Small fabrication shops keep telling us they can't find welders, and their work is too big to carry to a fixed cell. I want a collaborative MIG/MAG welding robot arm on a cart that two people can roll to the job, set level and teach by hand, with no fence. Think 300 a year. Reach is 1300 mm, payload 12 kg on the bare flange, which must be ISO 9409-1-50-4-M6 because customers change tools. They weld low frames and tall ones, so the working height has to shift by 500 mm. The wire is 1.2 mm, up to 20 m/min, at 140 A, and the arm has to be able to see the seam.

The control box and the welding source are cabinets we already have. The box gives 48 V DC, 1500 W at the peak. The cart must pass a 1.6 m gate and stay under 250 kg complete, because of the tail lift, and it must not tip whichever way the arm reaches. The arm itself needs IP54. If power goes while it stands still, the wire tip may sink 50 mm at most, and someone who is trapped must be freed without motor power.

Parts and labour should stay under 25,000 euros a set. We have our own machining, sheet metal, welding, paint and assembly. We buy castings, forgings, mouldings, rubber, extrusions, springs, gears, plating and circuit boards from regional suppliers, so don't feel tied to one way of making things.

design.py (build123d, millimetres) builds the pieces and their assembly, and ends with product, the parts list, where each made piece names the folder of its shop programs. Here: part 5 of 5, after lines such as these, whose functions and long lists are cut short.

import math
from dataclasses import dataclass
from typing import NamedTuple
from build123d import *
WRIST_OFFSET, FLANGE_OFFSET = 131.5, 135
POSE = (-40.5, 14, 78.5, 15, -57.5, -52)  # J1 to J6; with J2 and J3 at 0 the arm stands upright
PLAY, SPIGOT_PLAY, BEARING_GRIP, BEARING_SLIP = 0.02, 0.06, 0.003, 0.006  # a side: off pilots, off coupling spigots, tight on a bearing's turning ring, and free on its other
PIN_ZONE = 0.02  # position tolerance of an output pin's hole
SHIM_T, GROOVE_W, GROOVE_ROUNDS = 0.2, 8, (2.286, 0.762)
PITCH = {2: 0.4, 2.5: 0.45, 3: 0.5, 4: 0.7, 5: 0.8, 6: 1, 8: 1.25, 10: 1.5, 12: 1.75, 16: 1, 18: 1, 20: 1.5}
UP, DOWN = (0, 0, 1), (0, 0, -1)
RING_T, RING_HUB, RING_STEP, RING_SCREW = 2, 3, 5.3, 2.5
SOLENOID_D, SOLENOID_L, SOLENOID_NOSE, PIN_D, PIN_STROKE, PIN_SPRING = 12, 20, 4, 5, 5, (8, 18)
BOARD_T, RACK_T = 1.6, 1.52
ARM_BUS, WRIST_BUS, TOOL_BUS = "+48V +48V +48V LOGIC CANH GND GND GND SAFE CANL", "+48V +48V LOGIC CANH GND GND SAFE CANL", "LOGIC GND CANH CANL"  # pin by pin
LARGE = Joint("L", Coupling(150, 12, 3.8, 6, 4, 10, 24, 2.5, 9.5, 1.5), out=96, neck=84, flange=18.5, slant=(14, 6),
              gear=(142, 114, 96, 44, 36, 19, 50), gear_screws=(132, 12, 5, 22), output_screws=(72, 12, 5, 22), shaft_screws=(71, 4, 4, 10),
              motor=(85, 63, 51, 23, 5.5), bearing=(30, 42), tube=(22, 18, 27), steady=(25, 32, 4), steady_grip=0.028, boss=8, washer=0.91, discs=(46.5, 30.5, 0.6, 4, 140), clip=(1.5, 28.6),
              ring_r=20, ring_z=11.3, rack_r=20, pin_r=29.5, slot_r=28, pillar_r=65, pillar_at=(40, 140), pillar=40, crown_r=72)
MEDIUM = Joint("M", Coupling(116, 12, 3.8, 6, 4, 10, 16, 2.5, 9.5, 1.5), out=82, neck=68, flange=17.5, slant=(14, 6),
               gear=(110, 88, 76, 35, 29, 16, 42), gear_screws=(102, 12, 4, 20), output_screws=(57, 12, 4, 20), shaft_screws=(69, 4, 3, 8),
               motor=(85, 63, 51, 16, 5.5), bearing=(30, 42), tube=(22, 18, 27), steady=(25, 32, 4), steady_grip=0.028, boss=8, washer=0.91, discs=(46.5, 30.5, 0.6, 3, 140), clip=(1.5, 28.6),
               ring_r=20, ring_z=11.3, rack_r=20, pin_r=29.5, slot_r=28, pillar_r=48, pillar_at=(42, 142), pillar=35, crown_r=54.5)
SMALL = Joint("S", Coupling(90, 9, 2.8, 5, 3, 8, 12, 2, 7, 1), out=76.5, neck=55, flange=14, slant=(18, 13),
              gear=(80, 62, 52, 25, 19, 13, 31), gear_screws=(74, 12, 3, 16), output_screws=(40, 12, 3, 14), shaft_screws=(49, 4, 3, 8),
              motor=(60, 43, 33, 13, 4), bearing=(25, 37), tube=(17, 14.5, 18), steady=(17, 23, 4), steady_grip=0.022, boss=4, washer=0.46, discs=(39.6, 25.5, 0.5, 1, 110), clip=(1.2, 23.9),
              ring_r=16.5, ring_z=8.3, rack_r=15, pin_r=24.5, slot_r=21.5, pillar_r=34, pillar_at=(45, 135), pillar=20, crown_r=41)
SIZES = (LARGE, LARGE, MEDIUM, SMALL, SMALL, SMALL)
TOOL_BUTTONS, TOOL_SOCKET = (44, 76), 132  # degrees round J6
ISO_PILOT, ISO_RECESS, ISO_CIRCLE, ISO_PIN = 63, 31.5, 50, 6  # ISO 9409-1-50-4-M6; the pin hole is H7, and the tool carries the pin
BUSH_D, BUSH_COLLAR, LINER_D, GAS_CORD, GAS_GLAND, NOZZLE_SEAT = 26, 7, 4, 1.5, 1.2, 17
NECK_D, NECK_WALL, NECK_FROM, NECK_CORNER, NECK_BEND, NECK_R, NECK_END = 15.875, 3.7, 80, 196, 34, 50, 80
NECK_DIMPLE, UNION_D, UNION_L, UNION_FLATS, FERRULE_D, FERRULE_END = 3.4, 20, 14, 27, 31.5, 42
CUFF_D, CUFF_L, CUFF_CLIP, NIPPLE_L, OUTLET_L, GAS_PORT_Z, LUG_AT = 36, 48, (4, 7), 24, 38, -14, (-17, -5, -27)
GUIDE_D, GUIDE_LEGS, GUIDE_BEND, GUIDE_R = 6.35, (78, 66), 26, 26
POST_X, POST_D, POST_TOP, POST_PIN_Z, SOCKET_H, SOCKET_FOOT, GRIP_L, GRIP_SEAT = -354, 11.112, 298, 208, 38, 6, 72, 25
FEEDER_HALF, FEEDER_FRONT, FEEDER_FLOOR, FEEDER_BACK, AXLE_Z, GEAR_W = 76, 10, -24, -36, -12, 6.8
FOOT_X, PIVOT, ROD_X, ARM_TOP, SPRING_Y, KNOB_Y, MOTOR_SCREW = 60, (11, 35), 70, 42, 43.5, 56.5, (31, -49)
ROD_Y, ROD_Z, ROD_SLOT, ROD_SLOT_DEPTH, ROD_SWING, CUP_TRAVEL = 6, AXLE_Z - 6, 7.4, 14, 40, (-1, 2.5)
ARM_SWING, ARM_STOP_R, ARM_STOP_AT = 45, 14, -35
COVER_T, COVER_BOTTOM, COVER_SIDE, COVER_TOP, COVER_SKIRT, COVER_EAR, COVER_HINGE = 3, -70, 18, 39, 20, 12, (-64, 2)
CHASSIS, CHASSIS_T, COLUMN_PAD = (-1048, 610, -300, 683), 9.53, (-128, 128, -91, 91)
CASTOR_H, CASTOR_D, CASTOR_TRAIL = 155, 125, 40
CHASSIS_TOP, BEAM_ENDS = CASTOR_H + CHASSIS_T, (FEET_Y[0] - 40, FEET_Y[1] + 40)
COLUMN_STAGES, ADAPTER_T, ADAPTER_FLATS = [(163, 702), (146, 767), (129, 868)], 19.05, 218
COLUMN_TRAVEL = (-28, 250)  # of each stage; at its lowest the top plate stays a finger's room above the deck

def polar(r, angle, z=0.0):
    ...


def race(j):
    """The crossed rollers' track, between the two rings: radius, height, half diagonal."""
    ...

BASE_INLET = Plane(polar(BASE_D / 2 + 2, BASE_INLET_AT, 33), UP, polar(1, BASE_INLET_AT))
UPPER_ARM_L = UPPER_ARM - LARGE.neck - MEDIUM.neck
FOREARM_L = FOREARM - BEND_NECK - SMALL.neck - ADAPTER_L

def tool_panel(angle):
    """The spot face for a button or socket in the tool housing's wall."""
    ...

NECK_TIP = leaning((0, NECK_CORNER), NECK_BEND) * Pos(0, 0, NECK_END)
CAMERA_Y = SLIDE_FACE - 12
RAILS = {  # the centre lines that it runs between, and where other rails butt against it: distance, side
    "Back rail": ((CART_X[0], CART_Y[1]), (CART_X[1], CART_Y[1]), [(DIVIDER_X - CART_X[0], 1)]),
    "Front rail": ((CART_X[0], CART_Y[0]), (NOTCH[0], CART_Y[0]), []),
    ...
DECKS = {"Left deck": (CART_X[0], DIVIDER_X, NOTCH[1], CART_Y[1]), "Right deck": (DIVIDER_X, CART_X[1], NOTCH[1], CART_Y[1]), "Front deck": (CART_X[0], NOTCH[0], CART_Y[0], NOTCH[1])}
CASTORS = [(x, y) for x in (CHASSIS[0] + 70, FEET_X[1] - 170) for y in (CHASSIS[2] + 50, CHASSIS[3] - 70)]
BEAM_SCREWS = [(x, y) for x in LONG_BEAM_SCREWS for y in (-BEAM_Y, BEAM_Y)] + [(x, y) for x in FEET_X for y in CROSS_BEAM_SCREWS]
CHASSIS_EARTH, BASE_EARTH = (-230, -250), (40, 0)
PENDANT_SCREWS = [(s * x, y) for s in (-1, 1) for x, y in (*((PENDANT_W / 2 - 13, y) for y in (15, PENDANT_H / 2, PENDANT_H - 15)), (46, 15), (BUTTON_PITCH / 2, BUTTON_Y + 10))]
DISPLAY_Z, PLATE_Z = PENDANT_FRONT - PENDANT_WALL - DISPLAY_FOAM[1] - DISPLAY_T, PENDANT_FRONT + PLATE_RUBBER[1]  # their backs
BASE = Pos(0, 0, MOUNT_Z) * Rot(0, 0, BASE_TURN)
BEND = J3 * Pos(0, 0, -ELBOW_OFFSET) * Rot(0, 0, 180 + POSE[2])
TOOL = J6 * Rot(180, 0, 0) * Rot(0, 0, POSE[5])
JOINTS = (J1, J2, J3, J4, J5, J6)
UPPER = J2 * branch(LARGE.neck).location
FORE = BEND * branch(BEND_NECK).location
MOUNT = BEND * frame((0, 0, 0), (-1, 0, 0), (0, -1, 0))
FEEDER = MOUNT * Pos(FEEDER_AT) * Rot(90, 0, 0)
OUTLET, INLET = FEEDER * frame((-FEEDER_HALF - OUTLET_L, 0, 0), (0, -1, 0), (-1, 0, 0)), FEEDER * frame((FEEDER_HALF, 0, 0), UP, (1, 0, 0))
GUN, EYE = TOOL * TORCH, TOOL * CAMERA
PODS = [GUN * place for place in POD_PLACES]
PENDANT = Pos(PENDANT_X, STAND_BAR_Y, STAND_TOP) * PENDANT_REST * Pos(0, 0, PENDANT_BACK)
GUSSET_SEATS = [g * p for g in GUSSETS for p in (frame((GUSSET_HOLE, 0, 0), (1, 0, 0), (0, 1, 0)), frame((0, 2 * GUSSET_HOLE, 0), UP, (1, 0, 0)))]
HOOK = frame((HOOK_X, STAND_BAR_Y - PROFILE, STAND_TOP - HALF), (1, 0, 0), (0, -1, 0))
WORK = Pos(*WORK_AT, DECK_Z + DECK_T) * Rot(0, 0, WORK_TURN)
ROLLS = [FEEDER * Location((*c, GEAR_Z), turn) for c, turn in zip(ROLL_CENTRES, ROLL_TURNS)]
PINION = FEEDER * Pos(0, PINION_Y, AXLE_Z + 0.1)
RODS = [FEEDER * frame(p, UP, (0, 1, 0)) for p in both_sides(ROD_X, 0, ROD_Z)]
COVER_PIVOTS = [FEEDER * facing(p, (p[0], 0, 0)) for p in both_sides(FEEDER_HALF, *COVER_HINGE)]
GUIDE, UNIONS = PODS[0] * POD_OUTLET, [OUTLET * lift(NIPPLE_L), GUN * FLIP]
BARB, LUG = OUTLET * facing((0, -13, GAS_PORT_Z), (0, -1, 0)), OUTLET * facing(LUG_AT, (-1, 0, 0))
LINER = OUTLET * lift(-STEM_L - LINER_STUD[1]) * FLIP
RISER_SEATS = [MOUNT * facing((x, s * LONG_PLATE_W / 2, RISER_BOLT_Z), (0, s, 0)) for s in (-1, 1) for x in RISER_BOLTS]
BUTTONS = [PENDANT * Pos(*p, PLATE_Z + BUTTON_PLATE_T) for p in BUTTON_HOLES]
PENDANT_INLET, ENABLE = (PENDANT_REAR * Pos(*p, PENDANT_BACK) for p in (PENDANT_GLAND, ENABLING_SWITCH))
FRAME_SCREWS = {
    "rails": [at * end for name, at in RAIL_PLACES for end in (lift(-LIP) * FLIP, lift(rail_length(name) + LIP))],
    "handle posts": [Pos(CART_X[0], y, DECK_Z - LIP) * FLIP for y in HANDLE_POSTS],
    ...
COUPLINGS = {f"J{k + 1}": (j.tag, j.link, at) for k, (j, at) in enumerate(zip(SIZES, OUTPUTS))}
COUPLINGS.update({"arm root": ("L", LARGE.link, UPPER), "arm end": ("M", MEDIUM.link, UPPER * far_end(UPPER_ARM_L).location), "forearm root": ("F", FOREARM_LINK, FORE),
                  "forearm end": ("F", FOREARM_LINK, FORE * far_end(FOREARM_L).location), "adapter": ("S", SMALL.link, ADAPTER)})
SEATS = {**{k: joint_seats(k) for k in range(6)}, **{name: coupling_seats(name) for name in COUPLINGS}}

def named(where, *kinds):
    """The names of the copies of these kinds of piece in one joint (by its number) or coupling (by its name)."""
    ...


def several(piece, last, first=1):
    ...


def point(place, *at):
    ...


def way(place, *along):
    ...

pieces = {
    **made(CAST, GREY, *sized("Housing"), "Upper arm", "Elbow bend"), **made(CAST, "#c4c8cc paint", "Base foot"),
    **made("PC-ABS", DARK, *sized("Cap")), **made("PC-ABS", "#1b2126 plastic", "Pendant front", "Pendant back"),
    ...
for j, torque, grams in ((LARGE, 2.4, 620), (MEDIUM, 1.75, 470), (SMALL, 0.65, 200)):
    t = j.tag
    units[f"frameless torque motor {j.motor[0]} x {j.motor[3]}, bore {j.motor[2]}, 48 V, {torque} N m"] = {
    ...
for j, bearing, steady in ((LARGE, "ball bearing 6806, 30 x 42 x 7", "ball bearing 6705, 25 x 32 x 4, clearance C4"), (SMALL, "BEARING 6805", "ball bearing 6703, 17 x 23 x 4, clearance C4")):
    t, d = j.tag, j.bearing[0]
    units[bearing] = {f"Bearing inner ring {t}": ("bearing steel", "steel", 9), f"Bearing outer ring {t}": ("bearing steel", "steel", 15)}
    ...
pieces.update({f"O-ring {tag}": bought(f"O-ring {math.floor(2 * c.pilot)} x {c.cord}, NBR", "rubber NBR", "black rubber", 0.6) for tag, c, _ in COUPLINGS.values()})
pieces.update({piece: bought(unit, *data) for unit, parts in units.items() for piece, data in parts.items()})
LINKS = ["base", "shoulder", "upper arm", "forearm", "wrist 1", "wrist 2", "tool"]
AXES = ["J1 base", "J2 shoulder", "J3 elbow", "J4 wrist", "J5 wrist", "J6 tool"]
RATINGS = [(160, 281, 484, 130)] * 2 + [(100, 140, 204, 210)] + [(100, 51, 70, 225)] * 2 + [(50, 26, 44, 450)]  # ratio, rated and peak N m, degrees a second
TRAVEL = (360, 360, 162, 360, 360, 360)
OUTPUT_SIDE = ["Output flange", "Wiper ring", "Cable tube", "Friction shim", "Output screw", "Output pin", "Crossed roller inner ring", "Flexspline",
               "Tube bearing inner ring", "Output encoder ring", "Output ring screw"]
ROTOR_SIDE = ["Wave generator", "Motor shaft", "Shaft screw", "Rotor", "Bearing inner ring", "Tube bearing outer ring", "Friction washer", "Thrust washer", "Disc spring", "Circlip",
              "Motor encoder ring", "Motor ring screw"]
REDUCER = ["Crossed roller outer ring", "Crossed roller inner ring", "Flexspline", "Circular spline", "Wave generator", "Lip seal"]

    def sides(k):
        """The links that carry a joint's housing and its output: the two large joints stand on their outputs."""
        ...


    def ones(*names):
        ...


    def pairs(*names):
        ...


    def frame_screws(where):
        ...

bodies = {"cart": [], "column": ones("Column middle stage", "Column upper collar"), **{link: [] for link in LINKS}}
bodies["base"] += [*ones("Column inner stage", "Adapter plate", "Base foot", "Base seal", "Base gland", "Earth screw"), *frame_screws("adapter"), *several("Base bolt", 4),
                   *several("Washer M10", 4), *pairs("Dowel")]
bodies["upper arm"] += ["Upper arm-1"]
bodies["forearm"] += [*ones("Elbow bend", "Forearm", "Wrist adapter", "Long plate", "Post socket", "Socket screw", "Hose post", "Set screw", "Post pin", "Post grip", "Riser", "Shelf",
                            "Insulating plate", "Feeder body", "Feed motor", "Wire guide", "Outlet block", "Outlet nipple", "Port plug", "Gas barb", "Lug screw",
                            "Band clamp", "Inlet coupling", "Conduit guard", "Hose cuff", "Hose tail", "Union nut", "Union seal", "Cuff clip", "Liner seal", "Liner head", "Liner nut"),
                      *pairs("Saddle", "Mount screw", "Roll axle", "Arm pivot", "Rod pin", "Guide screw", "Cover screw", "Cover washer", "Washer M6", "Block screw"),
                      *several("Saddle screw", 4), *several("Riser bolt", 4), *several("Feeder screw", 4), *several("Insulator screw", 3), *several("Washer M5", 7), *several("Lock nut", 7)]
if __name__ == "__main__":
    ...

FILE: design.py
    bodies["tool"] += [*ones("Tool housing", "Light ring", "Tool gasket", "Tool flange", "Tool board", "Tool socket", "Torch spacer", "Torch bracket", "Torch clamp", "Torch body", "Torch holder", "Torch neck",
                             "Torch bush", "Neck seal", "Gas diffuser", "Nozzle insulator", "Contact tip", "Gas nozzle", "Lead guide", "Side arm", "Camera arm", "Camera slide", "Seam camera"),
                       *several("Tool standoff", 3), *several("Tool board screw", 3), *pairs("Teach button", "Bracket screw", "Clamp screw", "Holder screw", "Side screw", "Neck screw", "Sensor pod", "Camera screw"),
                       *several("Flange screw", 6), *several("Spacer screw", 4), *several("Arm screw", 4), *several("Mount dowel", 4), *several("Pinch screw", 4), *several("Pod screw", 4),
                       *pairs("Bush dowel"), *ones("Neck sleeve", "Nozzle seat", "Clamp cap", "Holder cover", "Output pin 6"), "Hose cuff-2", "Hose tail-2", "Union nut-2", "Union seal-2"]
    for name, link in zip(COUPLINGS, [*(sides(k)[1] for k in range(6)), "upper arm", "upper arm", "forearm", "forearm", "forearm"]):
        bodies[link] += named(name, *SEATS[name])

    joints, couples, drives, joins, springs, stops = [], [], [], [], [], []
    for k, (axis, at, (ratio, rated, peak, speed)) in enumerate(zip(AXES, JOINTS, RATINGS)):
        joints.append({"name": axis, "type": "hinge", "on": LINKS[k], "moves": LINKS[k + 1], "at": point(at, 0, 0, SIZES[k].face_z + race(SIZES[k])[1]),
                       "axis": way(at, 0, 0, -1 if k == 3 else 1), "range": [-TRAVEL[k] - POSE[k], TRAVEL[k] - POSE[k]]})
        drives.append({"joint": axis, "by": named(k, "Stator", "Rotor"), "rated": rated, "peak": peak, "speed": speed, "brake": True})
    for k, (axis, at, j) in enumerate(zip(AXES, JOINTS, SIZES)):
        (housing, output), rotor, brake, slip = sides(k), f"J{k + 1} rotor", f"J{k + 1} brake pin", f"J{k + 1} brake slip"
        bodies[rotor], bodies[brake], bodies[slip] = named(k, *ROTOR_SIDE), named(k, "Brake pin"), named(k, "Ratchet")
        bodies[output] += named(k, *OUTPUT_SIDE)
        bodies[housing] += [copy for copy in named(k, *SEATS[k]) if copy not in named(k, *OUTPUT_SIDE, *ROTOR_SIDE, "Brake pin", "Ratchet")]
        coil = SEATS[k]["Brake solenoid"][0]
        joints += [{"name": rotor, "type": "hinge", "on": housing, "moves": rotor, "at": point(at, 0, 0, j.plate_z), "axis": joints[k]["axis"]},
                   {"name": brake, "type": "slide", "on": housing, "moves": brake, "at": point(coil), "axis": way(coil, *DOWN), "range": [0, PIN_STROKE],
                    "holds_by": named(k, "Brake solenoid", "Brake pin")},
                   {"name": slip, "type": "hinge", "on": rotor, "moves": slip, "at": point(at, 0, 0, j.ratchet_z), "axis": way(at), "holds_by": named(k, "Ratchet", "Thrust washer")}]
        stops += [{"joint": brake, "at": end, "between": named(k, "Brake pin", "Brake solenoid")} for end in (0, PIN_STROKE)]
        springs.append({"copy": named(k, "Brake spring")[0], "from": [housing, point(coil, 0, 0, PIN_SPRING[1])], "to": [brake, point(coil, 0, 0, PIN_SPRING[0])]})
        couples.append({"follows": rotor, "drive": axis, "ratio": RATINGS[k][0] * (1 if k < 2 else -1), "between": named(k, "Wave generator", "Flexspline"), "unit": True})
        joins += [[*named(k, a, b), how] for a, b, how in (
            ("Stator", "Housing", "glue"), ("Rotor", "Motor shaft", "glue"), ("Cable tube", "Output flange", "glue"), ("Output pin", "Output flange", "press"),
            ("Bearing inner ring", "Motor shaft", "press"), ("Tube bearing outer ring", "Motor shaft", "press"),
            ("Wiper ring", "Output flange", "glue"), ("Cap gasket", "Housing", "glue"))]

    SPIGOTS = ["Base foot-1", *named(0, "Housing"), "Elbow bend-1", *named(4, "Housing"), *named(5, "Housing"), "Tool housing-1", *named(1, "Housing"), *named(2, "Housing"),
               "Elbow bend-1", "Wrist adapter-1", *named(3, "Housing")]
    joins += [[*named(name, "Coupling pin"), male, "press"] for name, male in zip(COUPLINGS, SPIGOTS)] + [["Forearm-1", end, "glue"] for end in ones("Elbow bend", "Wrist adapter")]

    FEED = ["lower front roll", "lower rear roll", "upper front roll", "upper rear roll"]
    bodies["wire feed"], bodies["feeder cover"] = ["Feed motor shaft-1", "Feed pinion-1", "Set screw-2"], ["Feeder cover-1"]
    bodies.update({name: [f"Feed gear-{n}", f"Gear bush-{n}", f"Feed roll-{n}", *several("Roll screw", 2 * n, 2 * n - 1)] for n, name in enumerate(FEED, 1)})
    joints.append({"name": "feeder cover", "type": "hinge", "on": "forearm", "moves": "feeder cover", "at": point(FEEDER, 0, *COVER_HINGE), "axis": way(FEEDER, 1, 0, 0),
                   "range": [0, 90], "holds_by": ones("Cover washer", "Feeder cover")})
    stops += [{"joint": "feeder cover", "at": end, "between": ones("Feeder cover", "Feeder body")} for end in (0, 90)]
    # Each knob sets its spring; as drawn 92 N, which is 245 N on the wire. Both pairs pull 150 N at up to 22 m a minute: 2.7 N m, and 0.3 for the bushes.
    # With the cover down, each rod flips out of its fork and the arm swings open.
    for n, (end, s, at) in enumerate(zip(("front", "rear"), (-1, 1), RODS), 1):
        arm, rod, cup, knob = (f"{end} {name}" for name in ("pressure arm", "tension rod", "spring cup", "tension knob"))
        bodies.update({arm: [f"Pressure arm-{n}", f"Roll axle-{n + 2}", f"Arm stop-{n}"], rod: [f"Tension rod-{n}", f"Tension spring-{n}"], cup: [f"Spring cup-{n}"], knob: [f"Tension knob-{n}"]})
        joints += [{"name": rod, "type": "hinge", "on": "forearm", "moves": rod, "at": point(at, 0, 0, ROD_Y), "axis": way(FEEDER, 0, 0, -s), "range": [0, ROD_SWING],
                    "after": {"feeder cover": 90, cup: 1}, "holds_by": [f"Spring cup-{n}", f"Pressure arm-{n}"]},
                   {"name": cup, "type": "slide", "on": rod, "moves": cup, "at": point(at, 0, 0, ARM_TOP), "axis": way(at), "range": [0, CUP_TRAVEL[1]]},
                   {"name": knob, "type": "screw", "pitch": PITCH[5], "on": rod, "moves": knob, "at": point(at, 0, 0, KNOB_Y), "axis": way(at),
                    "range": [-720, 1800]},  # as far as its spring presses; it can be screwed right off
                   {"name": arm, "type": "hinge", "on": "forearm", "moves": arm, "at": point(FEEDER, s * PIVOT[0], PIVOT[1], ROD_Z), "axis": way(FEEDER, 0, 0, s),
                    "range": [0, ARM_SWING], "after": {"feeder cover": 90, cup: 1, rod: ROD_SWING}}]  # its gear also rolls on the lower one as it leaves the mesh
        stops += [{"joint": arm, "at": ARM_SWING, "between": [f"Arm stop-{n}", "Feeder body-1"]},
                  *({"joint": cup, "at": z, "between": [f"Spring cup-{n}", f"{other}-{n}"]} for z, other in ((0, "Pressure arm"), (CUP_TRAVEL[1], "Tension knob")))]
        springs.append({"copy": f"Tension spring-{n}", "from": [cup, point(at, 0, 0, SPRING_Y)], "to": [knob, point(at, 0, 0, KNOB_Y)]})
    # The pinion turns clockwise, seen through the cover, to push the wire toward the torch
    joints += [{"name": name, "type": "hinge", "on": on, "moves": name, "at": point(at), "axis": way(at, *DOWN)}
               for name, on, at in zip(["wire feed", *FEED], ["forearm"] * 3 + ["front pressure arm", "rear pressure arm"], [PINION, *ROLLS])]
    couples += [{"follows": name, "drive": drive, "ratio": -1, "between": [f"Feed gear-{n + 1}", gear]}
                for n, (name, drive, gear) in enumerate(zip(FEED, ["wire feed"] * 2 + FEED, ["Feed pinion-1"] * 2 + several("Feed gear", 2)))]
    drives.append({"joint": "wire feed", "by": ["Feed motor-1", "Feed motor shaft-1"], "rated": 3.5, "peak": 7, "speed": 1200})

    STAGES = ones("Column outer stage", "Column middle stage", "Column inner stage")
    for k, (name, on, moves) in enumerate((("lower lift", "cart", "column"), ("upper lift", "column", "base"))):
        joints.insert(k, {"name": name, "type": "slide", "on": on, "moves": moves, "at": [0, 0, COLUMN_STAGES[k][1]], "axis": UP, "range": COLUMN_TRAVEL, "holds_by": STAGES[k:k + 2]})
        drives.append({"joint": name, "by": STAGES[k:k + 2], "rated": 1500, "peak": 1500, "speed": 8, "brake": True})
    for n, (x, y) in enumerate(CASTORS, 1):
        swivel, wheel = f"castor {n} swivel", f"castor {n} wheel"
        bodies[swivel], bodies[wheel] = [f"Castor fork-{n}"], [f"Castor wheel-{n}"]
        joints += [{"name": swivel, "type": "hinge", "on": "cart", "moves": swivel, "at": [x, y, CASTOR_H], "axis": UP},
                   {"name": wheel, "type": "hinge", "on": swivel, "moves": wheel, "at": [x + CASTOR_TRAIL, y, CASTOR_D / 2], "axis": [0, 1, 0], "holds_by": bodies[swivel] + bodies[wheel]}]

    # Screws in the joints, on the tool and in the feeder are set with threadlocker, the gas barb with sealant
    joins += [[a, b, "press"] for a, b in (
        *zip(several("Gear bush", 4), several("Feed gear", 4)), *zip(pairs("Dowel"), ones("Adapter plate", "Adapter plate")), ones("Output pin 6", "Torch spacer"),
        *zip(several("Mount dowel", 4), ones("Torch spacer", "Torch spacer", "Torch clamp", "Torch clamp")), *zip(pairs("Bush dowel"), ones("Torch body", "Torch clamp")),
        *zip(pairs("Hose cuff", "Arm stop"), pairs("Hose tail", "Pressure arm")), *((pin, "Feeder body-1") for pin in pairs("Rod pin")),
        *zip(several("End cap", 7), several("Leg", 5) + several("Handle post", 2)), *zip(several("Beam plug", 4), pairs("Cross beam") * 2),
        ones("Holder cover", "Torch holder"), ones("Post pin", "Hose post"), ones("Post grip", "Hose post"), *((plug, "Handle tube-1") for plug in several("Tube plug", 2)))]
    joins += [[*ones(a, b), "clamp"] for a, b in (("Band clamp", "Forearm"), ("Band clamp", "Saddle"), ("Torch holder", "Torch body"), ("Cuff clip", "Hose cuff"))]
    joins += [[*ones("Outlet nipple", "Outlet block"), "solder"]]  # silver-brazed with a torch
    joins += [[beam, other, "weld"] for beam in pairs("Long beam") for other in (*pairs("Cross beam"), "Column pad-1")]
    joins += [[*ones(a, b), "glue"] for a, b in (("Lead guide", "Sensor pod"), ("Neck sleeve", "Torch neck"), ("Light ring", "Tool flange"), ("Tool gasket", "Tool housing"),
                                                 ("Display gasket", "Touch panel"))]
    # Deck and panels are held by acrylic foam tape
    joins += [[*ones(a, b), "glue"] for a, b in (("Left deck", "Back rail"), ("Left deck", "Middle rail"), ("Right deck", "Back rail"), ("Right deck", "Middle rail"), ("Front deck", "Front rail"),
                                                 ("Front deck", "Middle rail"), ("End panel", "End rail"), ("Front panel", "Front rail"), ("Back panel", "Back rail"),
                                                 ("Notch panel", "Notch rail"), ("Middle panel", "Middle rail"))]
    joins += [[*ones("Test piece", "Right deck"), "rests"], *(["Pendant back-1", cheek, "rests"] for cheek in several("Pendant cheek", 2))]

    # ---- Order of assembly ----
    def put(copies, at=None, along=UP, travel=60):
        copies = [copies] if isinstance(copies, str) else list(copies)
        return {"put": copies} if at is None else {"put": copies, "from": way(at, *along), "travel": travel}

    def slip_in(copy, at, back, along):
        """Comes in along the forearm, and then across on to its seat."""
        return {"put": [copy], "path": [list(Vector(way(at, *DOWN)) * back), list(Vector(way(MOUNT, *X)) * along)]}

    def group(name, *steps):
        return {"group": name, "steps": list(steps)}

    def ring_screw(k, side):
        return {"put": named(k, f"{side} ring screw"), "path": [list(Vector(way(JOINTS[k], 0, -1, 0)) * 6), list(Vector(way(JOINTS[k])) * 90)]}

    def module(k):
        """A joint is built on the bench: gear and motor from the output end, then brake, encoders and board from the cap end.
        The rear bearing is pressed on before the flange closes the output end, so that an anvil backs the wave generator's hollow shaft."""
        at, name = JOINTS[k], f"J{k + 1}"
        return [group(f"{name} shaft", put(named(k, "Motor shaft")), put(named(k, "Rotor"), at, UP, 90), put(named(k, "Tube bearing inner ring", "Tube bearing outer ring"), at, DOWN)),
                group(f"{name} gear", put(named(k, *REDUCER)), put(f"@{name} shaft", at, UP, 90), put(named(k, "Shaft screw"), at, UP, 90)),
                group(f"{name} flange", put(named(k, "Output flange")), put(named(k, "Output pin"), at), put(named(k, "Wiper ring", "Friction shim"), at), put(named(k, "Cable tube"), at, DOWN, 170)),
                group(name, put(named(k, "Housing")), put(named(k, "Stator", "Windings"), at, DOWN, 130), put(f"@{name} gear", at, DOWN, 150), put(named(k, "Reducer screw"), at, DOWN),
                      *(put(named(k, kind), at, UP, 90) for kind in ("Bearing plate", "Board standoff", "Wave washer")),
                      put(named(k, "Bearing inner ring", "Bearing outer ring"), at, UP, 90), put(f"@{name} flange", at, DOWN, 170), put(named(k, "Output screw"), at, DOWN),
                      *(put(copy, at, UP, 90) for copy in named(k, "Friction washer", "Ratchet", "Thrust washer", "Disc spring", "Circlip", "Motor encoder ring")),
                      ring_screw(k, "Motor"), *(put(named(k, kind), at, UP, 90) for kind in ("Encoder head", "Encoder screw", "Output encoder ring")),
                      ring_screw(k, "Output"), *(put(named(k, kind), at, UP, 90) for kind in ("Brake bridge", "Bridge screw")),
                      put(named(k, "Brake solenoid", "Brake pin", "Brake spring"), at, UP, 90),
                      *(put(named(k, kind), at, UP, 90) for kind in ("Drive board", "Guard ring", "Rack standoff", "Wire rack")))]

    def couple(name, what, sleeve):
        """Brings the sleeve or the spigot of a coupling, pins it, screws it fast and draws the band over the screws."""
        at = COUPLINGS[name][2]
        screws, (dowel,) = list(SEATS[name].values())[2:]
        along = UP if sleeve else DOWN
        return [put(named(name, "O-ring"), at, along, 30), put(what, at, along, 40), put(named(name, "Coupling pin"), dowel, UP, 20),
                *(put(copy, p, UP, 20) for copy, p in zip(named(name, "Coupling screw"), screws)),
                {"put": named(name, "Band", "Grey band"), "in_place": "opened"}]

    def bolt(where):
        return [put(copy, at, UP, 70) for copy, at in zip(frame_screws(where), FRAME_SCREWS[where])]

    ROOM, X, Y, BACK_X, BACK_Y = Pos(), (1, 0, 0), (0, 1, 0), (-1, 0, 0), (0, -1, 0)
    UNION = ("Hose tail", "Union nut", "Union seal")
    order = [
        put("Chassis-1"), *(put([f"Castor {part}-{n}" for part in ("head", "fork", "wheel")], ROOM, DOWN) for n in range(1, 5)), put(several("Castor nut", 4), ROOM),
        put([*several("Leg", 5), "Stand post-1"], ROOM), put(several("Chassis screw", 7), ROOM, DOWN),
        *(group(f"foot {n}", put(f"Levelling foot-{n}"), put(f"Foot nut-{n}", ROOM, UP, 130)) for n in range(1, 5)),
        group("underframe", put("Column pad-1"), put(pairs("Long beam"), ROOM, DOWN), put("Cross beam-1", ROOM, BACK_X), put("Cross beam-2", ROOM, X),
              *(put(f"@foot {n}", ROOM, DOWN, 120) for n in range(1, 5)), put(several("Foot nut", 8, 5), ROOM),
              put(pairs("Beam plug"), ROOM, BACK_Y), put(several("Beam plug", 4, 3), ROOM, Y)),
        put("@underframe", ROOM, DOWN, 190), put([*several("Beam screw", len(BEAM_SCREWS)), "Earth screw-2"], ROOM),
        *(put(rail, ROOM) for rail in [*ones(*RAILS), "Cross rail-2"]), *bolt("rails"), put(several("Handle post", 2), ROOM), *bolt("handle posts"),
        put(several("Handle arm", 2), ROOM, BACK_X), *bolt("handle"), put("Handle tube-1", ROOM, BACK_X), put(several("Handle screw", 2), ROOM, BACK_X),
        put("Tube plug-1", ROOM, BACK_Y), put("Tube plug-2", ROOM, Y), put(several("End cap", 7), ROOM), put(ones(*DECKS), ROOM),
        put("End panel-1", ROOM, BACK_X), put(ones("Front panel", "Middle panel"), ROOM, BACK_Y, 100), put("Notch panel-1", ROOM, X, 400), put("Back panel-1", ROOM, Y),
        put(ones("Column outer stage", "Column middle stage", "Column inner stage", "Column lower collar", "Column upper collar"), ROOM, BACK_Y, 260), put(several("Column screw", 4), ROOM),
        put(["Slot nut-2", "Slot nut-4"], ROOM, UP, 70), put("Stand bar-1", ROOM), *bolt("stand"), put("Slot nut-1", ROOM, X, 140), put("Slot nut-3", ROOM, X, 140),
        put(several("Gusset", 2), ROOM, BACK_Y), *(put(f"Gusset screw-{n + 1}", at, UP, 30) for n, at in enumerate(GUSSET_SEATS)),
        put("Slot nut-6", ROOM, BACK_X, 180), put("Slot nut-5", ROOM, BACK_X, 140), put("Cable hook-1", HOOK), put(pairs("Hook screw"), HOOK),
        put(several("Pendant cheek", 2), ROOM), *bolt("cheeks"), put("Adapter plate-1", ROOM, UP, 15), *bolt("adapter"), put(several("Dowel", 2), ROOM, UP, 15),
        put("Base seal-1", ROOM), put("Base foot-1", ROOM), put(several("Washer M10", 4), ROOM), put(several("Base bolt", 4), ROOM),
        put("Base gland-1", BASE * BASE_INLET.location), put("Earth screw-1", ROOM, UP, 100),
        *(step for k in range(6) for step in module(k)),
        *couple("J1", "@J1", True), *couple("J2", "@J2", True), *couple("arm root", "Upper arm-1", True), *couple("arm end", "@J3", False), *couple("J3", "Elbow bend-1", False),
        *couple("forearm root", "Forearm-1", True),
        group("saddle", put("Band clamp-1"), slip_in("Saddle-1", MOUNT, 30, 50)), put("@saddle", MOUNT, BACK_X, 420),
        *couple("forearm end", "Wrist adapter-1", False), *couple("adapter", "@J4", False), *couple("J4", "@J5", False), *couple("J5", "@J6", False), *couple("J6", "Tool housing-1", False),
        *(put(copy, TOOL * tool_panel(a).location) for copy, a in zip([*several("Teach button", 2), "Tool socket-1"], (*TOOL_BUTTONS, TOOL_SOCKET))),
        group("tool lid", put("Tool flange-1"), put("Light ring-1", TOOL, DOWN), put(several("Tool standoff", 3), TOOL, DOWN), put("Tool board-1", TOOL, DOWN),
              put(several("Tool board screw", 3), TOOL, DOWN)),
        put("Tool gasket-1", TOOL), put("@tool lid", TOOL), put(several("Flange screw", 6), TOOL),

        *(put(named(k, kind), JOINTS[k], UP, 70) for k in range(6) for kind in ("Cap gasket", "Cap", "Cap screw")),
        group("long plate", put("Long plate-1"), put("Post socket-1", MOUNT), put(["Socket screw-1", "Saddle-2"], MOUNT, DOWN), put(several("Saddle screw", 4, 3), MOUNT)),
        put("@long plate", MOUNT), put(pairs("Saddle screw"), MOUNT),
        put("Hose post-1", MOUNT), put("Set screw-1", MOUNT, BACK_Y), put("Post pin-1", MOUNT, X), put("Post grip-1", MOUNT), put("Riser-1", MOUNT), put(several("Mount screw", 2), MOUNT),
        put("Shelf-1", MOUNT), *(step for n, at in enumerate(RISER_SEATS, 1) for step in (put(f"Washer M5-{n + 3}", at), put(f"Riser bolt-{n}", at), slip_in(f"Lock nut-{n}", at, 9, -160))),
        *(group(f"gear {n}", put(f"Feed gear-{n}"), put(f"Gear bush-{n}", FEEDER)) for n in range(1, 5)),
        *(group(f"pressure arm {n}", put(f"Pressure arm-{n}"), put(f"Arm stop-{n}", FEEDER, DOWN), put(f"@gear {n + 2}", FEEDER), put(f"Roll axle-{n + 2}", FEEDER)) for n in (1, 2)),
        group("outlet", put("Outlet block-1"), put("Outlet nipple-1", OUTLET, UP, 70), *(put(copy, LINER) for copy in ones("Liner seal", "Liner head", "Liner nut"))),
        group("feeder", put("Feeder body-1"), put(ones("Feed motor", "Feed motor shaft"), FEEDER, DOWN), put(several("Feeder screw", 4, 3), FEEDER), put("Feed pinion-1", FEEDER),
              put("Set screw-2", FEEDER, BACK_Y), put("@gear 1", FEEDER), put("@gear 2", FEEDER), put(pairs("Roll axle"), FEEDER),
              put("@pressure arm 1", FEEDER), put("@pressure arm 2", FEEDER), put(pairs("Arm pivot"), FEEDER), put("Tension rod-1", FEEDER, BACK_X), put("Tension rod-2", FEEDER, X),
              *({"put": [f"Rod pin-{n}"], "path": [list(Vector(way(FEEDER, *DOWN)) * 28), list(Vector(way(FEEDER, s, 0, 0)) * 30)]} for n, s in ((1, -1), (2, 1))),
              put("Wire guide-1", FEEDER), put(pairs("Guide screw"), FEEDER), *(put(roll, FEEDER) for roll in several("Feed roll", 4)), put(several("Roll screw", 8), FEEDER),
              *(put(pairs(kind), FEEDER, Y, 80) for kind in ("Spring cup", "Tension spring", "Tension knob")),
              *(put(copy, OUTLET) for copy in ("@outlet", pairs("Block screw"), ones(*UNION), "Hose cuff-1", "Cuff clip-1")),
              put("Port plug-1", FEEDER), put("Gas barb-1", BARB, UP, 20), put("Lug screw-1", LUG), put(ones("Inlet coupling", "Conduit guard"), INLET),
              put("Insulating plate-1", MOUNT, DOWN), put(pairs("Washer M6"), MOUNT, DOWN), put(pairs("Feeder screw"), MOUNT, DOWN)),
        put("@feeder", MOUNT), put(several("Washer M5", 3), MOUNT), put(several("Insulator screw", 3), MOUNT),
        *(slip_in(f"Lock nut-{n}", MOUNT, 12, out) for n, out in zip((5, 6, 7), (-120, 120, 120))),
        put("Feeder cover-1", FEEDER), put(pairs("Cover washer"), FEEDER, DOWN, 30), *(put(copy, at, UP, 30) for copy, at in zip(pairs("Cover screw"), COVER_PIVOTS)),
        group("spacer", put("Torch spacer-1"), put("Output pin 6-1", TOOL, DOWN)),
        put("@spacer", TOOL), put(several("Spacer screw", 4), TOOL), put(pairs("Mount dowel"), TOOL), put("Torch bracket-1", TOOL), put(pairs("Bracket screw"), TOOL),
        group("clamp", put("Torch clamp-1"), put(several("Mount dowel", 4, 3), GUN, X), put("Bush dowel-2", GUN, DOWN)), group("torch body", put("Torch body-1"), put("Bush dowel-1", GUN, UP, 110)),
        put("@clamp", GUN, BACK_X), put(pairs("Clamp screw"), GUN, X), put("Torch bush-1", GUN, DOWN), put("@torch body", GUN, DOWN, 100),
        put("Clamp cap-1", GUN, BACK_X), put(several("Pinch screw", 4), GUN, BACK_X),
        put([f"{part}-2" for part in UNION], GUN, DOWN, 20), put("Hose cuff-2", GUN, DOWN, 45), put("Neck seal-1", GUN), put("Torch holder-1", GUN),
        group("neck", put("Torch neck-1"), {"put": ["Neck sleeve-1"], "along": "Torch neck-1"}), put("@neck", GUN, UP, 100), put(pairs("Neck screw"), GUN, Y),
        put(pairs("Holder screw"), GUN, X), put("Holder cover-1", GUN, Y),
        group("diffuser", put("Gas diffuser-1"), put(ones("Nozzle insulator", "Nozzle seat"), GUN * NECK_TIP, DOWN)),
        *(put(copy, GUN * NECK_TIP) for copy in ("@diffuser", *ones("Contact tip", "Gas nozzle"))),
        put("Sensor pod-1", PODS[0]), put(pairs("Pod screw"), PODS[0]), put("Sensor pod-2", PODS[1]), put(several("Pod screw", 4, 3), PODS[1]),
        put("Lead guide-1", GUIDE), put("Side arm-1", TOOL, Y), put(pairs("Side screw"), TOOL, Y),
        group("camera", put("Camera slide-1"), put("Seam camera-1", EYE, BACK_X), put(pairs("Camera screw"), EYE, X), put("Camera arm-1", TOOL, Y), put(several("Arm screw", 4, 3), TOOL, Y)),
        put("@camera", TOOL, BACK_Y), put(pairs("Arm screw"), TOOL, Y),
        group("pendant back", put("Pendant back-1"), put(ones("Pendant gland", "Enabling switch"), PENDANT, DOWN), put(["Gland nut-1", "Button nut-4", "Pendant seal-1"], PENDANT)),
        group("display", put("Touch panel-1"), put("Display gasket-1", PENDANT)),
        group("pendant", put("Pendant front-1"), *(put(copy, PENDANT, DOWN) for copy in ("@display", pairs("Display bar"), several("Display screw", 4))),
              put("Plate gasket-1", PENDANT), put("Button plate-1", PENDANT), put(several("Plate screw", 4), PENDANT),
              put(ones("Stop button", "Stop knob"), PENDANT), put(ones("Power button", "Reset button"), PENDANT),
              put(several("Button nut", 3), PENDANT, DOWN), put("@pendant back", PENDANT, DOWN), put(several("Pendant screw", len(PENDANT_SCREWS)), PENDANT, DOWN)),
        {"put": ["@pendant"], "path": [list(Vector(way(PENDANT, *Y)) * 8), list(Vector(way(PENDANT)) * 70)]},
        put("Test piece-1", WORK, Y, 300),
    ]

    # ---- Wiring ----
    # +48V, 20 A without end and 25 A (1200 W, where the control holds the axes) at the peak, comes from the control box by the screened base cable, and passes from board to board: on three AWG18 a pole
    # to the elbow (Mini-Fit, 27 A), and behind its 10 A fuse on two AWG20 (Nano-Fit, 12 A). Only the half bridges hang on it, which feed the motors (J3: 15, 11 or 4.4 A).
    # A chopper in the box, on the arm's side of its two contactors, takes the braking energy at 53 V.
    # LOGIC is a standing 48 V rail, fused at 2 A in the box, which no stop cuts. It makes 12 V for the gate drivers, 3.3 V for controllers, CAN and encoders (J4),
    # and on the tool board 24 V, 1 A for the tool socket. That board reads the two teach buttons.
    # SAFE is a third 48 V rail, fused at 1 A, which no motor can feed. It only holds the six brake solenoids in (J5, 0.06 A each, by a low-side switch).
    # The column (24 V, 5 A) has a reversing driver in the box, which counts its Hall sensors; it is jogged from the pendant (24 V, 0.4 A, Ethernet).
    # The welding source, like the control box a cabinet of its own, feeds the wire feed motor (24 V, 4.5 A). Its 140 A and its gas enter the outlet block and pass by nipple, hose,
    # torch body, neck and diffuser to tip and nozzle; its work lead is clamped to the work. Lasers and camera take 24 V, 0.2 A from the box, and the camera answers by Ethernet.
    # STOP1 and STOP2, and in teaching ENABLE1 and ENABLE2, open the box's safety relay: the drives ramp down, and after 0.4 s it cuts +48V, SAFE and the column's driver,
    # so that the bridges have no supply and all brake pins drop. All seven nodes stay up and watch the standstill, and the tool keeps its 24 V.
    # STOP3 and STOP4 go on to the source's stop input, which ends arc, gas and wire feed at once.
    # To free someone after a stop, hold the enabling switch and the Free button: the box's release relay then feeds SAFE alone, with +48V still off. The pins are drawn,
    # each as the arm is eased off it, and the drives short their windings so that it sinks slowly and can be pushed. Letting go of either drops the pins again.
    # Protective earth goes to the adapter plate under the arm, to the column and to the chassis; no mains reaches the cart.
    def spot(at, where, along, **more):
        return {"at": point(at, *where), "along": way(at, *along), **more}

    def lead(copy, at, where, out, row=X, by="lead", **more):
        return {"on": copy, "by": by, "at": point(at, *where), "out": way(at, *out), "row": way(at, *row), **more}

    def loose_end(at, where, out, **more):
        return {"by": "open", "at": point(at, *where), "out": way(at, *out), **more}

    def socket(k, ref):
        return {"board": named(k, "Drive board")[0], "ref": ref}

    def bus_end(k, side):
        """Where the bus reaches a joint's board, through its tube or its branch: the socket, the tie under the wire rack, and the way on from there."""
        j, at = SIZES[k], JOINTS[k]
        bar, z = j.rack_r - 1.5, j.rack_z - (2.9 if j is SMALL or (j, side) == (MEDIUM, "tube") else 4)
        if side == "tube":
            x, y, _ = Vector(j.sockets[side]).normalized()
            tie, route = spot(at, (bar * x, bar * y, z), (-x, -y, 0)), [(0, 0, j.board_z), (0, 0, j.hub_z), (0, 0, j.link.depth - j.out)]
        else:
            tie, route = spot(at, (0, bar, z), X), [(j.notch_r + 4, 2, j.board_z + 3), (max(j.notch_r + 8, j.neck - 14), 0, min(j.plate_z + 10, j.link.bore - 26))]
        return socket(k, "J1" if side == "tube" else "J2"), {**tie, "tie": named(k, "Wire rack")[0]}, [point(at, *p) for p in route]

    def bus_wires(pins, amps, plus="+48V"):
        """The power wires of a pole share its current."""
        power, share = {ARM_BUS: "AWG18", WRIST_BUS: "AWG20", TOOL_BUS: "AWG24"}[pins], round(amps / pins.count("GND"), 1)
        kinds = {"+48V": (power, "red", share), "GND": (power, "black", share), "LOGIC": ("AWG24", "orange", min(amps, 1)), "SAFE": ("AWG26", "violet", 0.4),
                 "CANH": ("AWG26", "yellow", 0.05), "CANL": ("AWG26", "green", 0.05)}
        return [[plus if net == "+48V" else net, f"a.{n}", f"b.{n}", "{} silicone {}".format(*kinds[net]), kinds[net][2]] for n, net in enumerate(pins.split(), 1) if net != "-"]

    def bus(k, sides, lengths, amps, *between):
        name, (a, tie_a, out), (b, tie_b, back) = f"Bus J{k + 1} to J{k + 2}", bus_end(k, sides[0]), bus_end(k + 1, sides[1])
        return {"name": name, "after": f"@J{k + 2}", "ends": {"a": a, "b": {**b, "fitted_in_place": k < 2}}, "holds": {"rack a": tie_a, "rack b": tie_b},
                "wires": bus_wires(ARM_BUS if k < 2 else WRIST_BUS, amps, "+48V_FUSED>+48V" if k == 2 else "+48V"),
                "runs": [{"via": ["a", lengths[0], "rack a", lengths[1], *out, *between, *back[::-1], "rack b", lengths[2], "b"], "cover": "twisted"}]}

    def pigtail(name, after, a, b, route, size, amps, **nets):
        return {"name": name, "after": after, "ends": {"a": a, "b": b}, "runs": [["a", *route, "b"]],
                "wires": [[net, f"a.{n + 1}", f"b.{n + 1}", f"{size} {colour}", amps] for n, (colour, net) in enumerate(nets.items())]}

    GLAND = BASE * BASE_INLET.offset(-5).location
    first, last = bus_end(0, "tube"), bus_end(5, "tube")
    BASE_WIRES = [*bus_wires(ARM_BUS, 20), ["PE", "a.11", "earth.1", "AWG14 silicone green-yellow", 0]]
    BASE_LOOP = [(-150, -270), (-60, -235), (50, -250), (100, -190), (40, -130)]  # the slack for the column's stroke lies on the chassis
    harnesses = [
        {"name": "Base cable", "after": "Earth screw-1",
         "ends": {"box": loose_end(ROOM, (-150, CHASSIS[2] - 40, CHASSIS_TOP + 7), Y), "a": spot(GLAND, (0, 0, -30), DOWN, by="strip", body="base"),
                  "b": {**first[0], "fitted_in_place": True, "after": "@J1"}, "earth": lead("Earth screw-1", BASE, (*BASE_EARTH, 0), BACK_X, UP, "ring M4", fitted_in_place=True)},
         "holds": {"gland": spot(GLAND, (0, 0, 9), DOWN, by="Base gland-1"), "rack": {**first[1], "after": "@J1"}}, "wires": BASE_WIRES,
         "runs": [["box", 1600, *([x, y, CHASSIS_TOP + 7] for x, y in BASE_LOOP), [-130, -115, 205], [-150, 30, 320], [-158, 70, 779], [-141, 75, 875], "gland", 39.3, "a"],
                  {"via": ["a", 270, *first[2][::-1], "rack", 26, "b"], "cover": "twisted"}, ["a", 80, "earth"]],
         "cables": [{"kind": "11x0.85 screened robot cable with a twisted pair", "d": 11.8, "from": "box", "to": "a",
                     "cores": [[net, pin[2:], pin[2:], f"{kind.split()[-1]} {kind.split()[0]}", amps] for net, pin, _, kind, amps in BASE_WIRES]}]},
        {"name": "Chassis earth", "after": "Earth screw-2", "runs": [["a", 80, "box"]], "wires": [["PE", "a.1", "box.1", "6 mm2 green-yellow"]],
         "ends": {"a": lead("Earth screw-2", ROOM, (*CHASSIS_EARTH, CHASSIS_TOP), BACK_Y, UP, "ring M4"), "box": loose_end(ROOM, (CHASSIS_EARTH[0], CHASSIS[2] - 40, CHASSIS_TOP + 3), Y)}},
        bus(0, ("branch", "tube"), (32, 340, 26), 20), bus(1, ("branch", "branch"), (32, 735, 29), 20, point(UPPER, 0, 0, UPPER_ARM_L / 2)),
        bus(2, ("tube", "branch"), (30, 805, 32), 10, point(BEND, 20, 0, 12), point(FORE, 0, 0, FOREARM_L / 2)),
        bus(3, ("tube", "branch"), (18, 228, 32), 10), bus(4, ("tube", "branch"), (18, 228, 32), 6),
        {"name": "Bus J6 to tool", "after": "Tool housing-1", "ends": {"a": last[0], "b": {"board": "Tool board-1", "ref": "J1"}}, "holds": {"rack": last[1]},
         "wires": [[net, f"a.{WRIST_BUS.split().index(net) + 1}", *rest] for net, _, *rest in bus_wires(TOOL_BUS, 0.6)],
         "runs": [{"via": ["a", 18, "rack", 200, *last[2], point(TOOL, -14, -12, 84), "b"], "cover": "twisted"}]}]
    for k, (j, at) in enumerate(zip(SIZES, JOINTS)):
        board, small, top = named(k, "Guard ring")[0], j is SMALL, j.board_z + BOARD_T
        phases = {"red": "U", "white": "V", "black": "W"} if small else {"black": "W", "red": "U", "white": "V"}
        harnesses += [
            pigtail(f"J{k + 1} motor", named(k, "Stator")[0], lead(named(k, "Windings")[0], at, (0, -j.lead_r, j.plate_z - 2.5), UP), {**socket(k, "J3"), "after": board},
                    [70 if small else 92, point(at, 0, -j.notch_r - 3.5, top)], "AWG20 silicone" if small else "AWG16 silicone", 4.4 if small else 15 if j is LARGE else 11, **phases),
            pigtail(f"J{k + 1} encoders", board, lead(named(k, "Encoder head")[0], at, (0, j.ring_r + 15, j.deck_z + j.ring_z + RING_STEP - 0.6), (0, 0.5, 1), BACK_X), socket(k, "J4"),
                    [28 if small else 32, point(at, 0, j.notch_r + 2.5, top)], "AWG28 PTFE", 0.05, red="+3V3", black="GND", yellow="CLOCK", green="DATA", blue="SELECT1", white="SELECT2"),
            pigtail(f"J{k + 1} brake", board, lead(named(k, "Brake solenoid")[0], SEATS[k]["Brake solenoid"][0], (0, 0, SOLENOID_L), UP), socket(k, "J5"), [32],
                    "AWG26 PTFE", 0.06, red="SAFE", blue="BRAKE")]
    for name, copy, ref, angle, nets in zip(("Free button", "Point button", "Tool socket"), [*pairs("Teach button"), "Tool socket-1"], ("J2", "J3", "J4"), (*TOOL_BUTTONS, TOOL_SOCKET), (
            {"white": "FREE", "black": "GND"}, {"yellow": "POINT", "black": "GND"}, {"brown": "+24V", "white": "INPUT", "blue": "GND", "black": "OUTPUT"})):
        harnesses.append(pigtail(name, copy, lead(copy, TOOL * tool_panel(angle).location, (0, 0, -9), DOWN, Y), {"board": "Tool board-1", "ref": ref, "keyed": "by the colour of the wires", "fitted_in_place": True},
                                 [55, point(TOOL, *polar(24, angle, 82))], "AWG26 PTFE", 1 if ref == "J4" else 0.01, **nets))

    # Each twisted pair of the pendant's and the camera's screened cable goes to a contact, a supply or one way of the Ethernet
    TINTS = ["brown", "green", "yellow", "grey", "pink", "blue", "red", "black", "violet", "orange"]
    COLOURS, ETHERNET = [*TINTS, *(f"{ground}-{tint}" for ground in ("white", "brown") for tint in TINTS[1:])], ["TX+", "TX-", "RX+", "RX-"]

    def loops(*nets):
        return [core for net in nets for core in (net, f"{net} BACK")]

    def soldered(copy, at, where, out, pitch=3):
        return lead(copy, at, where, out, by="solder", pitch=pitch, fitted_in_place=True)

    def unit_lead(name, after, a, b, via, kind, d, cores, **holds):
        return {"name": name, "after": after, "ends": {"a": a, "b": b}, "holds": holds, "runs": [["a", *via, "b"]],
                "cables": [{"kind": kind, "d": d, "from": "a", "to": "b", "cores": [[net, str(n), str(n), colour, amps] for n, (net, colour, amps) in enumerate(cores, 1)]}]}

    def supply(amps):
        return [("+24V", "red", amps), ("0V", "black", amps)]

    CONTACTS = {"stop": loops("STOP1", "STOP2", "STOP3", "STOP4"), "enable": loops("ENABLE1", "ENABLE2"), "power": loops("POWER", "POWER LAMP"),
                "reset": loops("RESET", "RESET LAMP"), "display": ["+24V", "0V", "+24V", "0V", *ETHERNET]}
    CORES = [(net, f"{end}.{n}") for end, nets in CONTACTS.items() for n, net in enumerate(nets, 1)]
    GUIDE_END, LEAD_ON_CUFF, LEAD_JOIN = Vector(0, 0, GUIDE_LEGS[0]) + Vector(0, 0, GUIDE_LEGS[1]).rotate(Axis.Y, -GUIDE_BEND), 20.2, (-213, 18, 230)
    harnesses += [
        {"name": "Pendant", "after": "Button nut-1",
         "ends": {"box": loose_end(ROOM, (590, CHASSIS[3] + 40, CHASSIS_TOP + 4.5), BACK_Y), "strip": spot(PENDANT_INLET, (0, 0, -7.5), DOWN, by="strip"),
                  "display": soldered("Touch panel-1", PENDANT, (40, 150, DISPLAY_Z), (0, 1, -0.5)), "enable": soldered("Enabling switch-1", ENABLE, (0, 0, -12), (0, 1, -0.4)),
                  **{end: soldered(f"{end.title()} button-1", at, (0, 0, -20), (0, -1, -0.4), pitch) for end, at, pitch in zip(("stop", "power", "reset"), BUTTONS, (2, 3, 3))}},
         "holds": {"gland": spot(PENDANT_INLET, (0, 0, 12), DOWN, by="Pendant gland-1"), "fan": spot(PENDANT, (20, 195, -10), (-1, 1, 0)),
                   "tape": spot(PENDANT, (72, 125, DISPLAY_Z - 4.1), (-0.6, 1, 0), by="tape", on="Touch panel-1"), "side": spot(PENDANT, (-60, 192, DISPLAY_Z - 1.7), BACK_X, by="tape", on="Touch panel-1")},
         "runs": [["box", 1140, [600, 500, CHASSIS_TOP + 10], [650, 380, 317], [700, 350, 531], [705, 360, 729], [645, 370, 860], "gland", 19.5, "strip"],  # untied: the pendant lifts off
                  ["strip", 100, point(PENDANT, 112, 68, -7), "tape", 94, "fan"],
                  *({"via": ["fan", *via], "cover": "twisted"} for via in ((60, "stop"), (85, "power"), (60, "reset"), (55, "display"), (84, "side", 95, "enable")))],
         "wires": [[net, f"strip.{n + 1}", pin, f"0.14 mm2 {COLOURS[n]}", 0.2] for n, (net, pin) in enumerate(CORES)],
         "cables": [{"kind": "14x2x0.14 screened twisted pair cable", "d": 7.9, "from": "box", "to": "strip",
                     "cores": [[net, str(n + 1), str(n + 1), COLOURS[n], 0.2] for n, (net, _) in enumerate(CORES)]}]},
        # The sensors' leads go on in one sleeve along the hose
        unit_lead("Camera", "@camera", lead("Seam camera-1", EYE, (0, CAMERA_Y - 15, 12), BACK_Y), loose_end(GUN, (-1.4, -LEAD_ON_CUFF, -CUFF_L - 14), UP, body="tool"),
                  [156, "cuff", 28], "3x2x0.14 screened twisted pair robot cable", 4, [*supply(0.13), *zip(ETHERNET, TINTS, [0.01] * 4)], cuff=spot(GUN, (-2.5, -20.1, -34), DOWN, tie="Hose cuff-2")),
        unit_lead("Front laser", "Sensor pod-2", lead("Sensor pod-2", PODS[1], (22, -6, 14), X, Y), loose_end(GUN, (2.2, -LEAD_ON_CUFF, -CUFF_L - 14), UP, body="tool"),
                  [170, point(GUN, 30, -29, 70), "cuff", 48], "2x0.14 cable", 3, supply(0.05), cuff=spot(GUN, (3, -19.5, -14), DOWN, tie="Hose cuff-2")),
        unit_lead("Rear laser", "Lead guide-1", lead("Sensor pod-1", GUIDE, (0, 0, 0), UP), spot(TOOL, LEAD_JOIN, (0.3, 0.2, -1), by="splice", body="tool"),  # on to the front laser's lead
                  [243, point(GUIDE, 0, 0, GUIDE_LEGS[0] - 4), point(GUIDE, *GUIDE_END)], "2x0.14 cable", 3, supply(0.05)),
        unit_lead("Column", "Column screw-1", lead("Column outer stage-1", ROOM, (-COLUMN_STAGES[0][0] / 2, 30, 600), (-0.5, 0, 1), Y), loose_end(ROOM, (-178, CHASSIS[2] - 40, CHASSIS_TOP + 6), Y),
                  [1270, [-96, 28, 720], [-128, 20, 772], [-172, 10, 720], [-178, -10, 277]], "7x1.5 cable", 10,
                  [("LIFT A", "brown", 5), ("LIFT B", "blue", 5), ("PE", "green-yellow", 0), *zip(("HALL+", "HALL-", "HALL A", "HALL B"), ("red", "black", "yellow", "grey"), [0.02] * 4)]),
        unit_lead("Feed motor", "Feeder cover-1", lead("Feed motor-1", FEEDER, (-44, 14, FEEDER_BACK - 13), BACK_X, Y), loose_end(MOUNT, (-433, 18, 244), (1, 0, 0.2), body="forearm"),
                  [224, point(MOUNT, -266, 32, 260), "post", 81], "2x1.5 cable", 7, [("FEED+", "red", 4.5), ("FEED-", "black", 4.5)],
                  post=spot(MOUNT, (POST_X, 13.7, 261), (-1, 0, -0.12), tie="Post grip-1")),
        # Motor cable, welding lead and gas hose end just past the post, where the source's leads are coupled
        {"name": "Welding lead", "after": "Feeder cover-1", "holds": {"post": spot(MOUNT, (POST_X, 15.3, 270), (-1, 0, -0.12), tie="Post grip-1")},
         "ends": {"a": lead("Lug screw-1", OUTLET, LUG_AT, (0, -0.6, 1), BACK_X, "ring M6"), "b": loose_end(MOUNT, (-433, 18, 253), (1, 0, 0.2), body="forearm")},
         "runs": [["a", 172, point(MOUNT, -266, 30, 272), "post", 81, "b"]], "wires": [["WELD", "a.1", "b.1", "35 mm2 silicone black", 140]]},
        {"name": "Gas hose", "after": "Feeder cover-1", "holds": {"post": spot(MOUNT, (POST_X, 13.2, 254), (-1, 0, -0.12), tie="Post grip-1")},
         "ends": {"a": lead("Gas barb-1", BARB, (0, 0, 18), UP, by="fitting"), "b": loose_end(MOUNT, (-433, 18, 237), (1, 0, 0.2), body="forearm")},
         "runs": [["a", 195, point(MOUNT, -240, 62, 243), "post", 81, "b"]], "cables": [{"kind": "black PU hose 6x4", "d": 6, "from": "a", "to": "b"}]}]

    # The welding wire runs in liners, as a Bowden cable does: by the conduit to the feeder, and inside the torch hose to the contact tip.
    # The torch's liner has a gas-tight jacket. A nut holds its head on the nipple, and it is cut 2 mm long, so that it stays butted on the tip as the hose bends
    # The hose is a bought coaxial lead with a crimped tail at each end, whose union nuts screw on to nipple and torch body; between the tails it is only drawn
    # While it is fitted the programs keep each wrist joint within half a turn; the ranges are the bare arm's
    def strung(*stations):
        """Stations of body, frame and place; the way at each is from the one before to the one after."""
        at = [Vector(point(place, *p)) for _, place, p in stations]
        return [[s[0], list(at[n]), list((at[min(n + 1, len(at) - 1)] - at[max(n - 1, 0)]).normalized())] for n, s in enumerate(stations)]

    HOSE = [*(("forearm", UNIONS[0], (0, 0, z)) for z in (FERRULE_END, CUFF_L, CUFF_L + 12)), *(("forearm", ROOM, p) for p in ((-445, 250, 1883), (-509, 250, 1815), (-548, 250, 1709), (-572, 250, 1583))),
            ("wrist 1", ROOM, (-606, 250, 1477)), *(("tool", TOOL, p) for p in ((-135, 150, 215), (-208, 135, 211), (-250, 105, 192), (-229, 50, 198), (-174, 10, 237))),
            *(("tool", UNIONS[1], (0, 0, z)) for z in (CUFF_L + 25, CUFF_L, FERRULE_END))]

    cables = [
        {"d": 31, "finish": "#3a3d44 plastic", "through": strung(*HOSE)},  # corrugated torch hose, drawn smooth
        {"d": 7, "finish": "black rubber", "through": strung(  # the sensors' sleeved leads, from the coupling past the post to the cuff; tied along the hose, they are only drawn
            *(("forearm", MOUNT, p) for p in ((-433, 18, 230), (POST_X, 13, 246), (-318, 4, 250), (-308, -12, 240))),
            *(("forearm", ROOM, p) for p in ((-440, 271, 1880), (-482, 272, 1842), (-542, 272, 1776), (-561, 272, 1708), (-570, 269, 1590))), ("wrist 1", ROOM, (-604, 269, 1477)),
            *(("tool", TOOL, p) for p in ((-135, 132, 223), (-204, 124, 227), (-246, 103, 211), (-232, 47, 217), LEAD_JOIN, (-183, -6, 244))),
            *(("tool", GUN, (0, -LEAD_ON_CUFF, -CUFF_L - z)) for z in (28, 10)))},
        {"d": 12, "finish": "black rubber", "through": strung(
            ("forearm", INLET, (0, 0, 118)), ("forearm", ROOM, (-46, -11, 1897)), ("forearm", ROOM, (-9, -11, 1844)), ("upper arm", ROOM, (32, 5, 1745)), ("upper arm", ROOM, (126, 113, 1524)),
            *(("cart", ROOM, p) for p in ((235, 270, 1314), (332, 400, 1055), (440, 420, 766), (473, 420, 528), (480, 440, CHASSIS_TOP + 170), (480, 510, CHASSIS_TOP + 45),
                                          (480, 620, CHASSIS_TOP + 11), (480, CHASSIS[3] + 40, CHASSIS_TOP + 8))))},
        {"d": LINER_D, "finish": "steel", "through": strung(("forearm", LINER, (0, 0, 0)), ("forearm", UNIONS[0], (0, 0, FERRULE_END)))},
        {"d": LINER_D, "finish": "steel", "through": strung(*(("tool", GUN, (0, 0, z)) for z in (-FERRULE_END, NECK_FROM, NECK_CORNER - 16)),
                                                            *(("tool", GUN * NECK_TIP, (0, 0, z)) for z in (16 - NECK_END, 0, 25)))},
        {"d": 1.2, "finish": "copper", "through": strung(("forearm", INLET, (0, 0, 0)), ("forearm", OUTLET, (0, 0, 0)))},
        {"d": 1.2, "finish": "copper", "through": strung(("tool", GUN * NECK_TIP, (0, 0, 30)), ("tool", GUN * NECK_TIP, (0, 0, 78)))}]

    def pose(angles, feed, seconds, rise=0, **more):
        return {"move": {**dict(zip(AXES, angles)), "wire feed": feed, "lower lift": rise, "upper lift": rise}, "seconds": seconds, **more}

    show = [pose((3.9, 8.3, 10.4, -16.4, -1.3, -4.4), 0, 0.8), pose((0, 4.7, 17.6, -22.2, 0, 0), 0, 0.4), pose((0, 1.4, 9.8, -11.2, 0, 0), 300, 0.6, steady=True),
            pose((0, 0, 0, 0, 0, 0), 600, 0.6, steady=True), pose((0, 0.3, -9.3, 9, 0, 0), 850, 0.5, steady=True), pose((0, 1.9, -20.5, 18.6, 0, 0), 1100, 0.5, steady=True),
            pose((5, 11.1, -38.3, 30.1, -1.6, -5.5), 1100, 0.5), pose((38, -12, -8, -10, 35, 45), 1100, 2, 16), pose((6, 0, 0, 0, 0, 0), 1100, 2), pose((0, 0, 0, 0, 0, 0), 1100, 0.4)]

    # ---- Tolerances: an output flange's pin hole is placed from the face and the pilot by which it seats on the reducer ----
    def flange_tolerances(j):
        face, pcd = j.flange - SHIM_T, j.output_screws[0]
        return {"general": "ISO 2768-mK", "datums": [[j.pilot_r + 1, 0, face], [j.pilot_r - PLAY, 0, j.flange + 1]], "features": [{"at": [pcd / 2, 0, face - 2], "position": PIN_ZONE}]}

    tolerances = {f"Output flange {j.tag}": flange_tolerances(j) for j in (LARGE, MEDIUM, SMALL)}
    # So are the pin holes of the tool flange and the torch spacer, from the face and the register by which they meet
    tolerances["Tool flange"] = {"general": "ISO 2768-mK", "datums": [[-ISO_CIRCLE / 2, 0, FLANGE_OFFSET], [ISO_RECESS / 2, 0, FLANGE_OFFSET - 2]],
                                 "features": [{"at": [ISO_CIRCLE / 2, 0, FLANGE_OFFSET - 2], "size": "H7", "position": PIN_ZONE}]}
    tolerances["Torch spacer"] = {"general": "ISO 2768-mK", "datums": [[-ISO_CIRCLE / 2, 0, 0], [ISO_RECESS / 2 - PLAY, 0, -2]],
                                  "features": [{"at": [ISO_CIRCLE / 2, 0, 2], "position": PIN_ZONE}]}

    product = {
        "name": "Collaborative welding robot arm, 1300 mm, on its cart",
        "yearly": 300,
        "pieces": pieces, "bodies": bodies, "joins": joins, "joints": joints, "stops": stops, "couples": couples, "springs": springs, "drives": drives, "order": order,
        "harnesses": harnesses, "cables": cables, "tolerances": tolerances,
        "tools": [{"on": "Tool flange-1", "at": point(TOOL, 0, 0, FLANGE_OFFSET), "payload_kg": 12}],
        "show": show,
        "spec": {"grams": 182000, "volts": 48, "watts": 1500, "ip": 54, "mates": [["Tool flange-1", "PCD 50"]],
                 "flows": [{"of": "argon", "bar": 1, "in": a, "out": b} for a, b in ((point(BARB, 0, 0, 16), point(UNIONS[0], 2.8, 0, FERRULE_END - 1)),
                                                                                      (point(UNIONS[1], 2.8, 0, FERRULE_END - 1), point(GUN * NECK_TIP, 5, 0, 55)))]},
    }
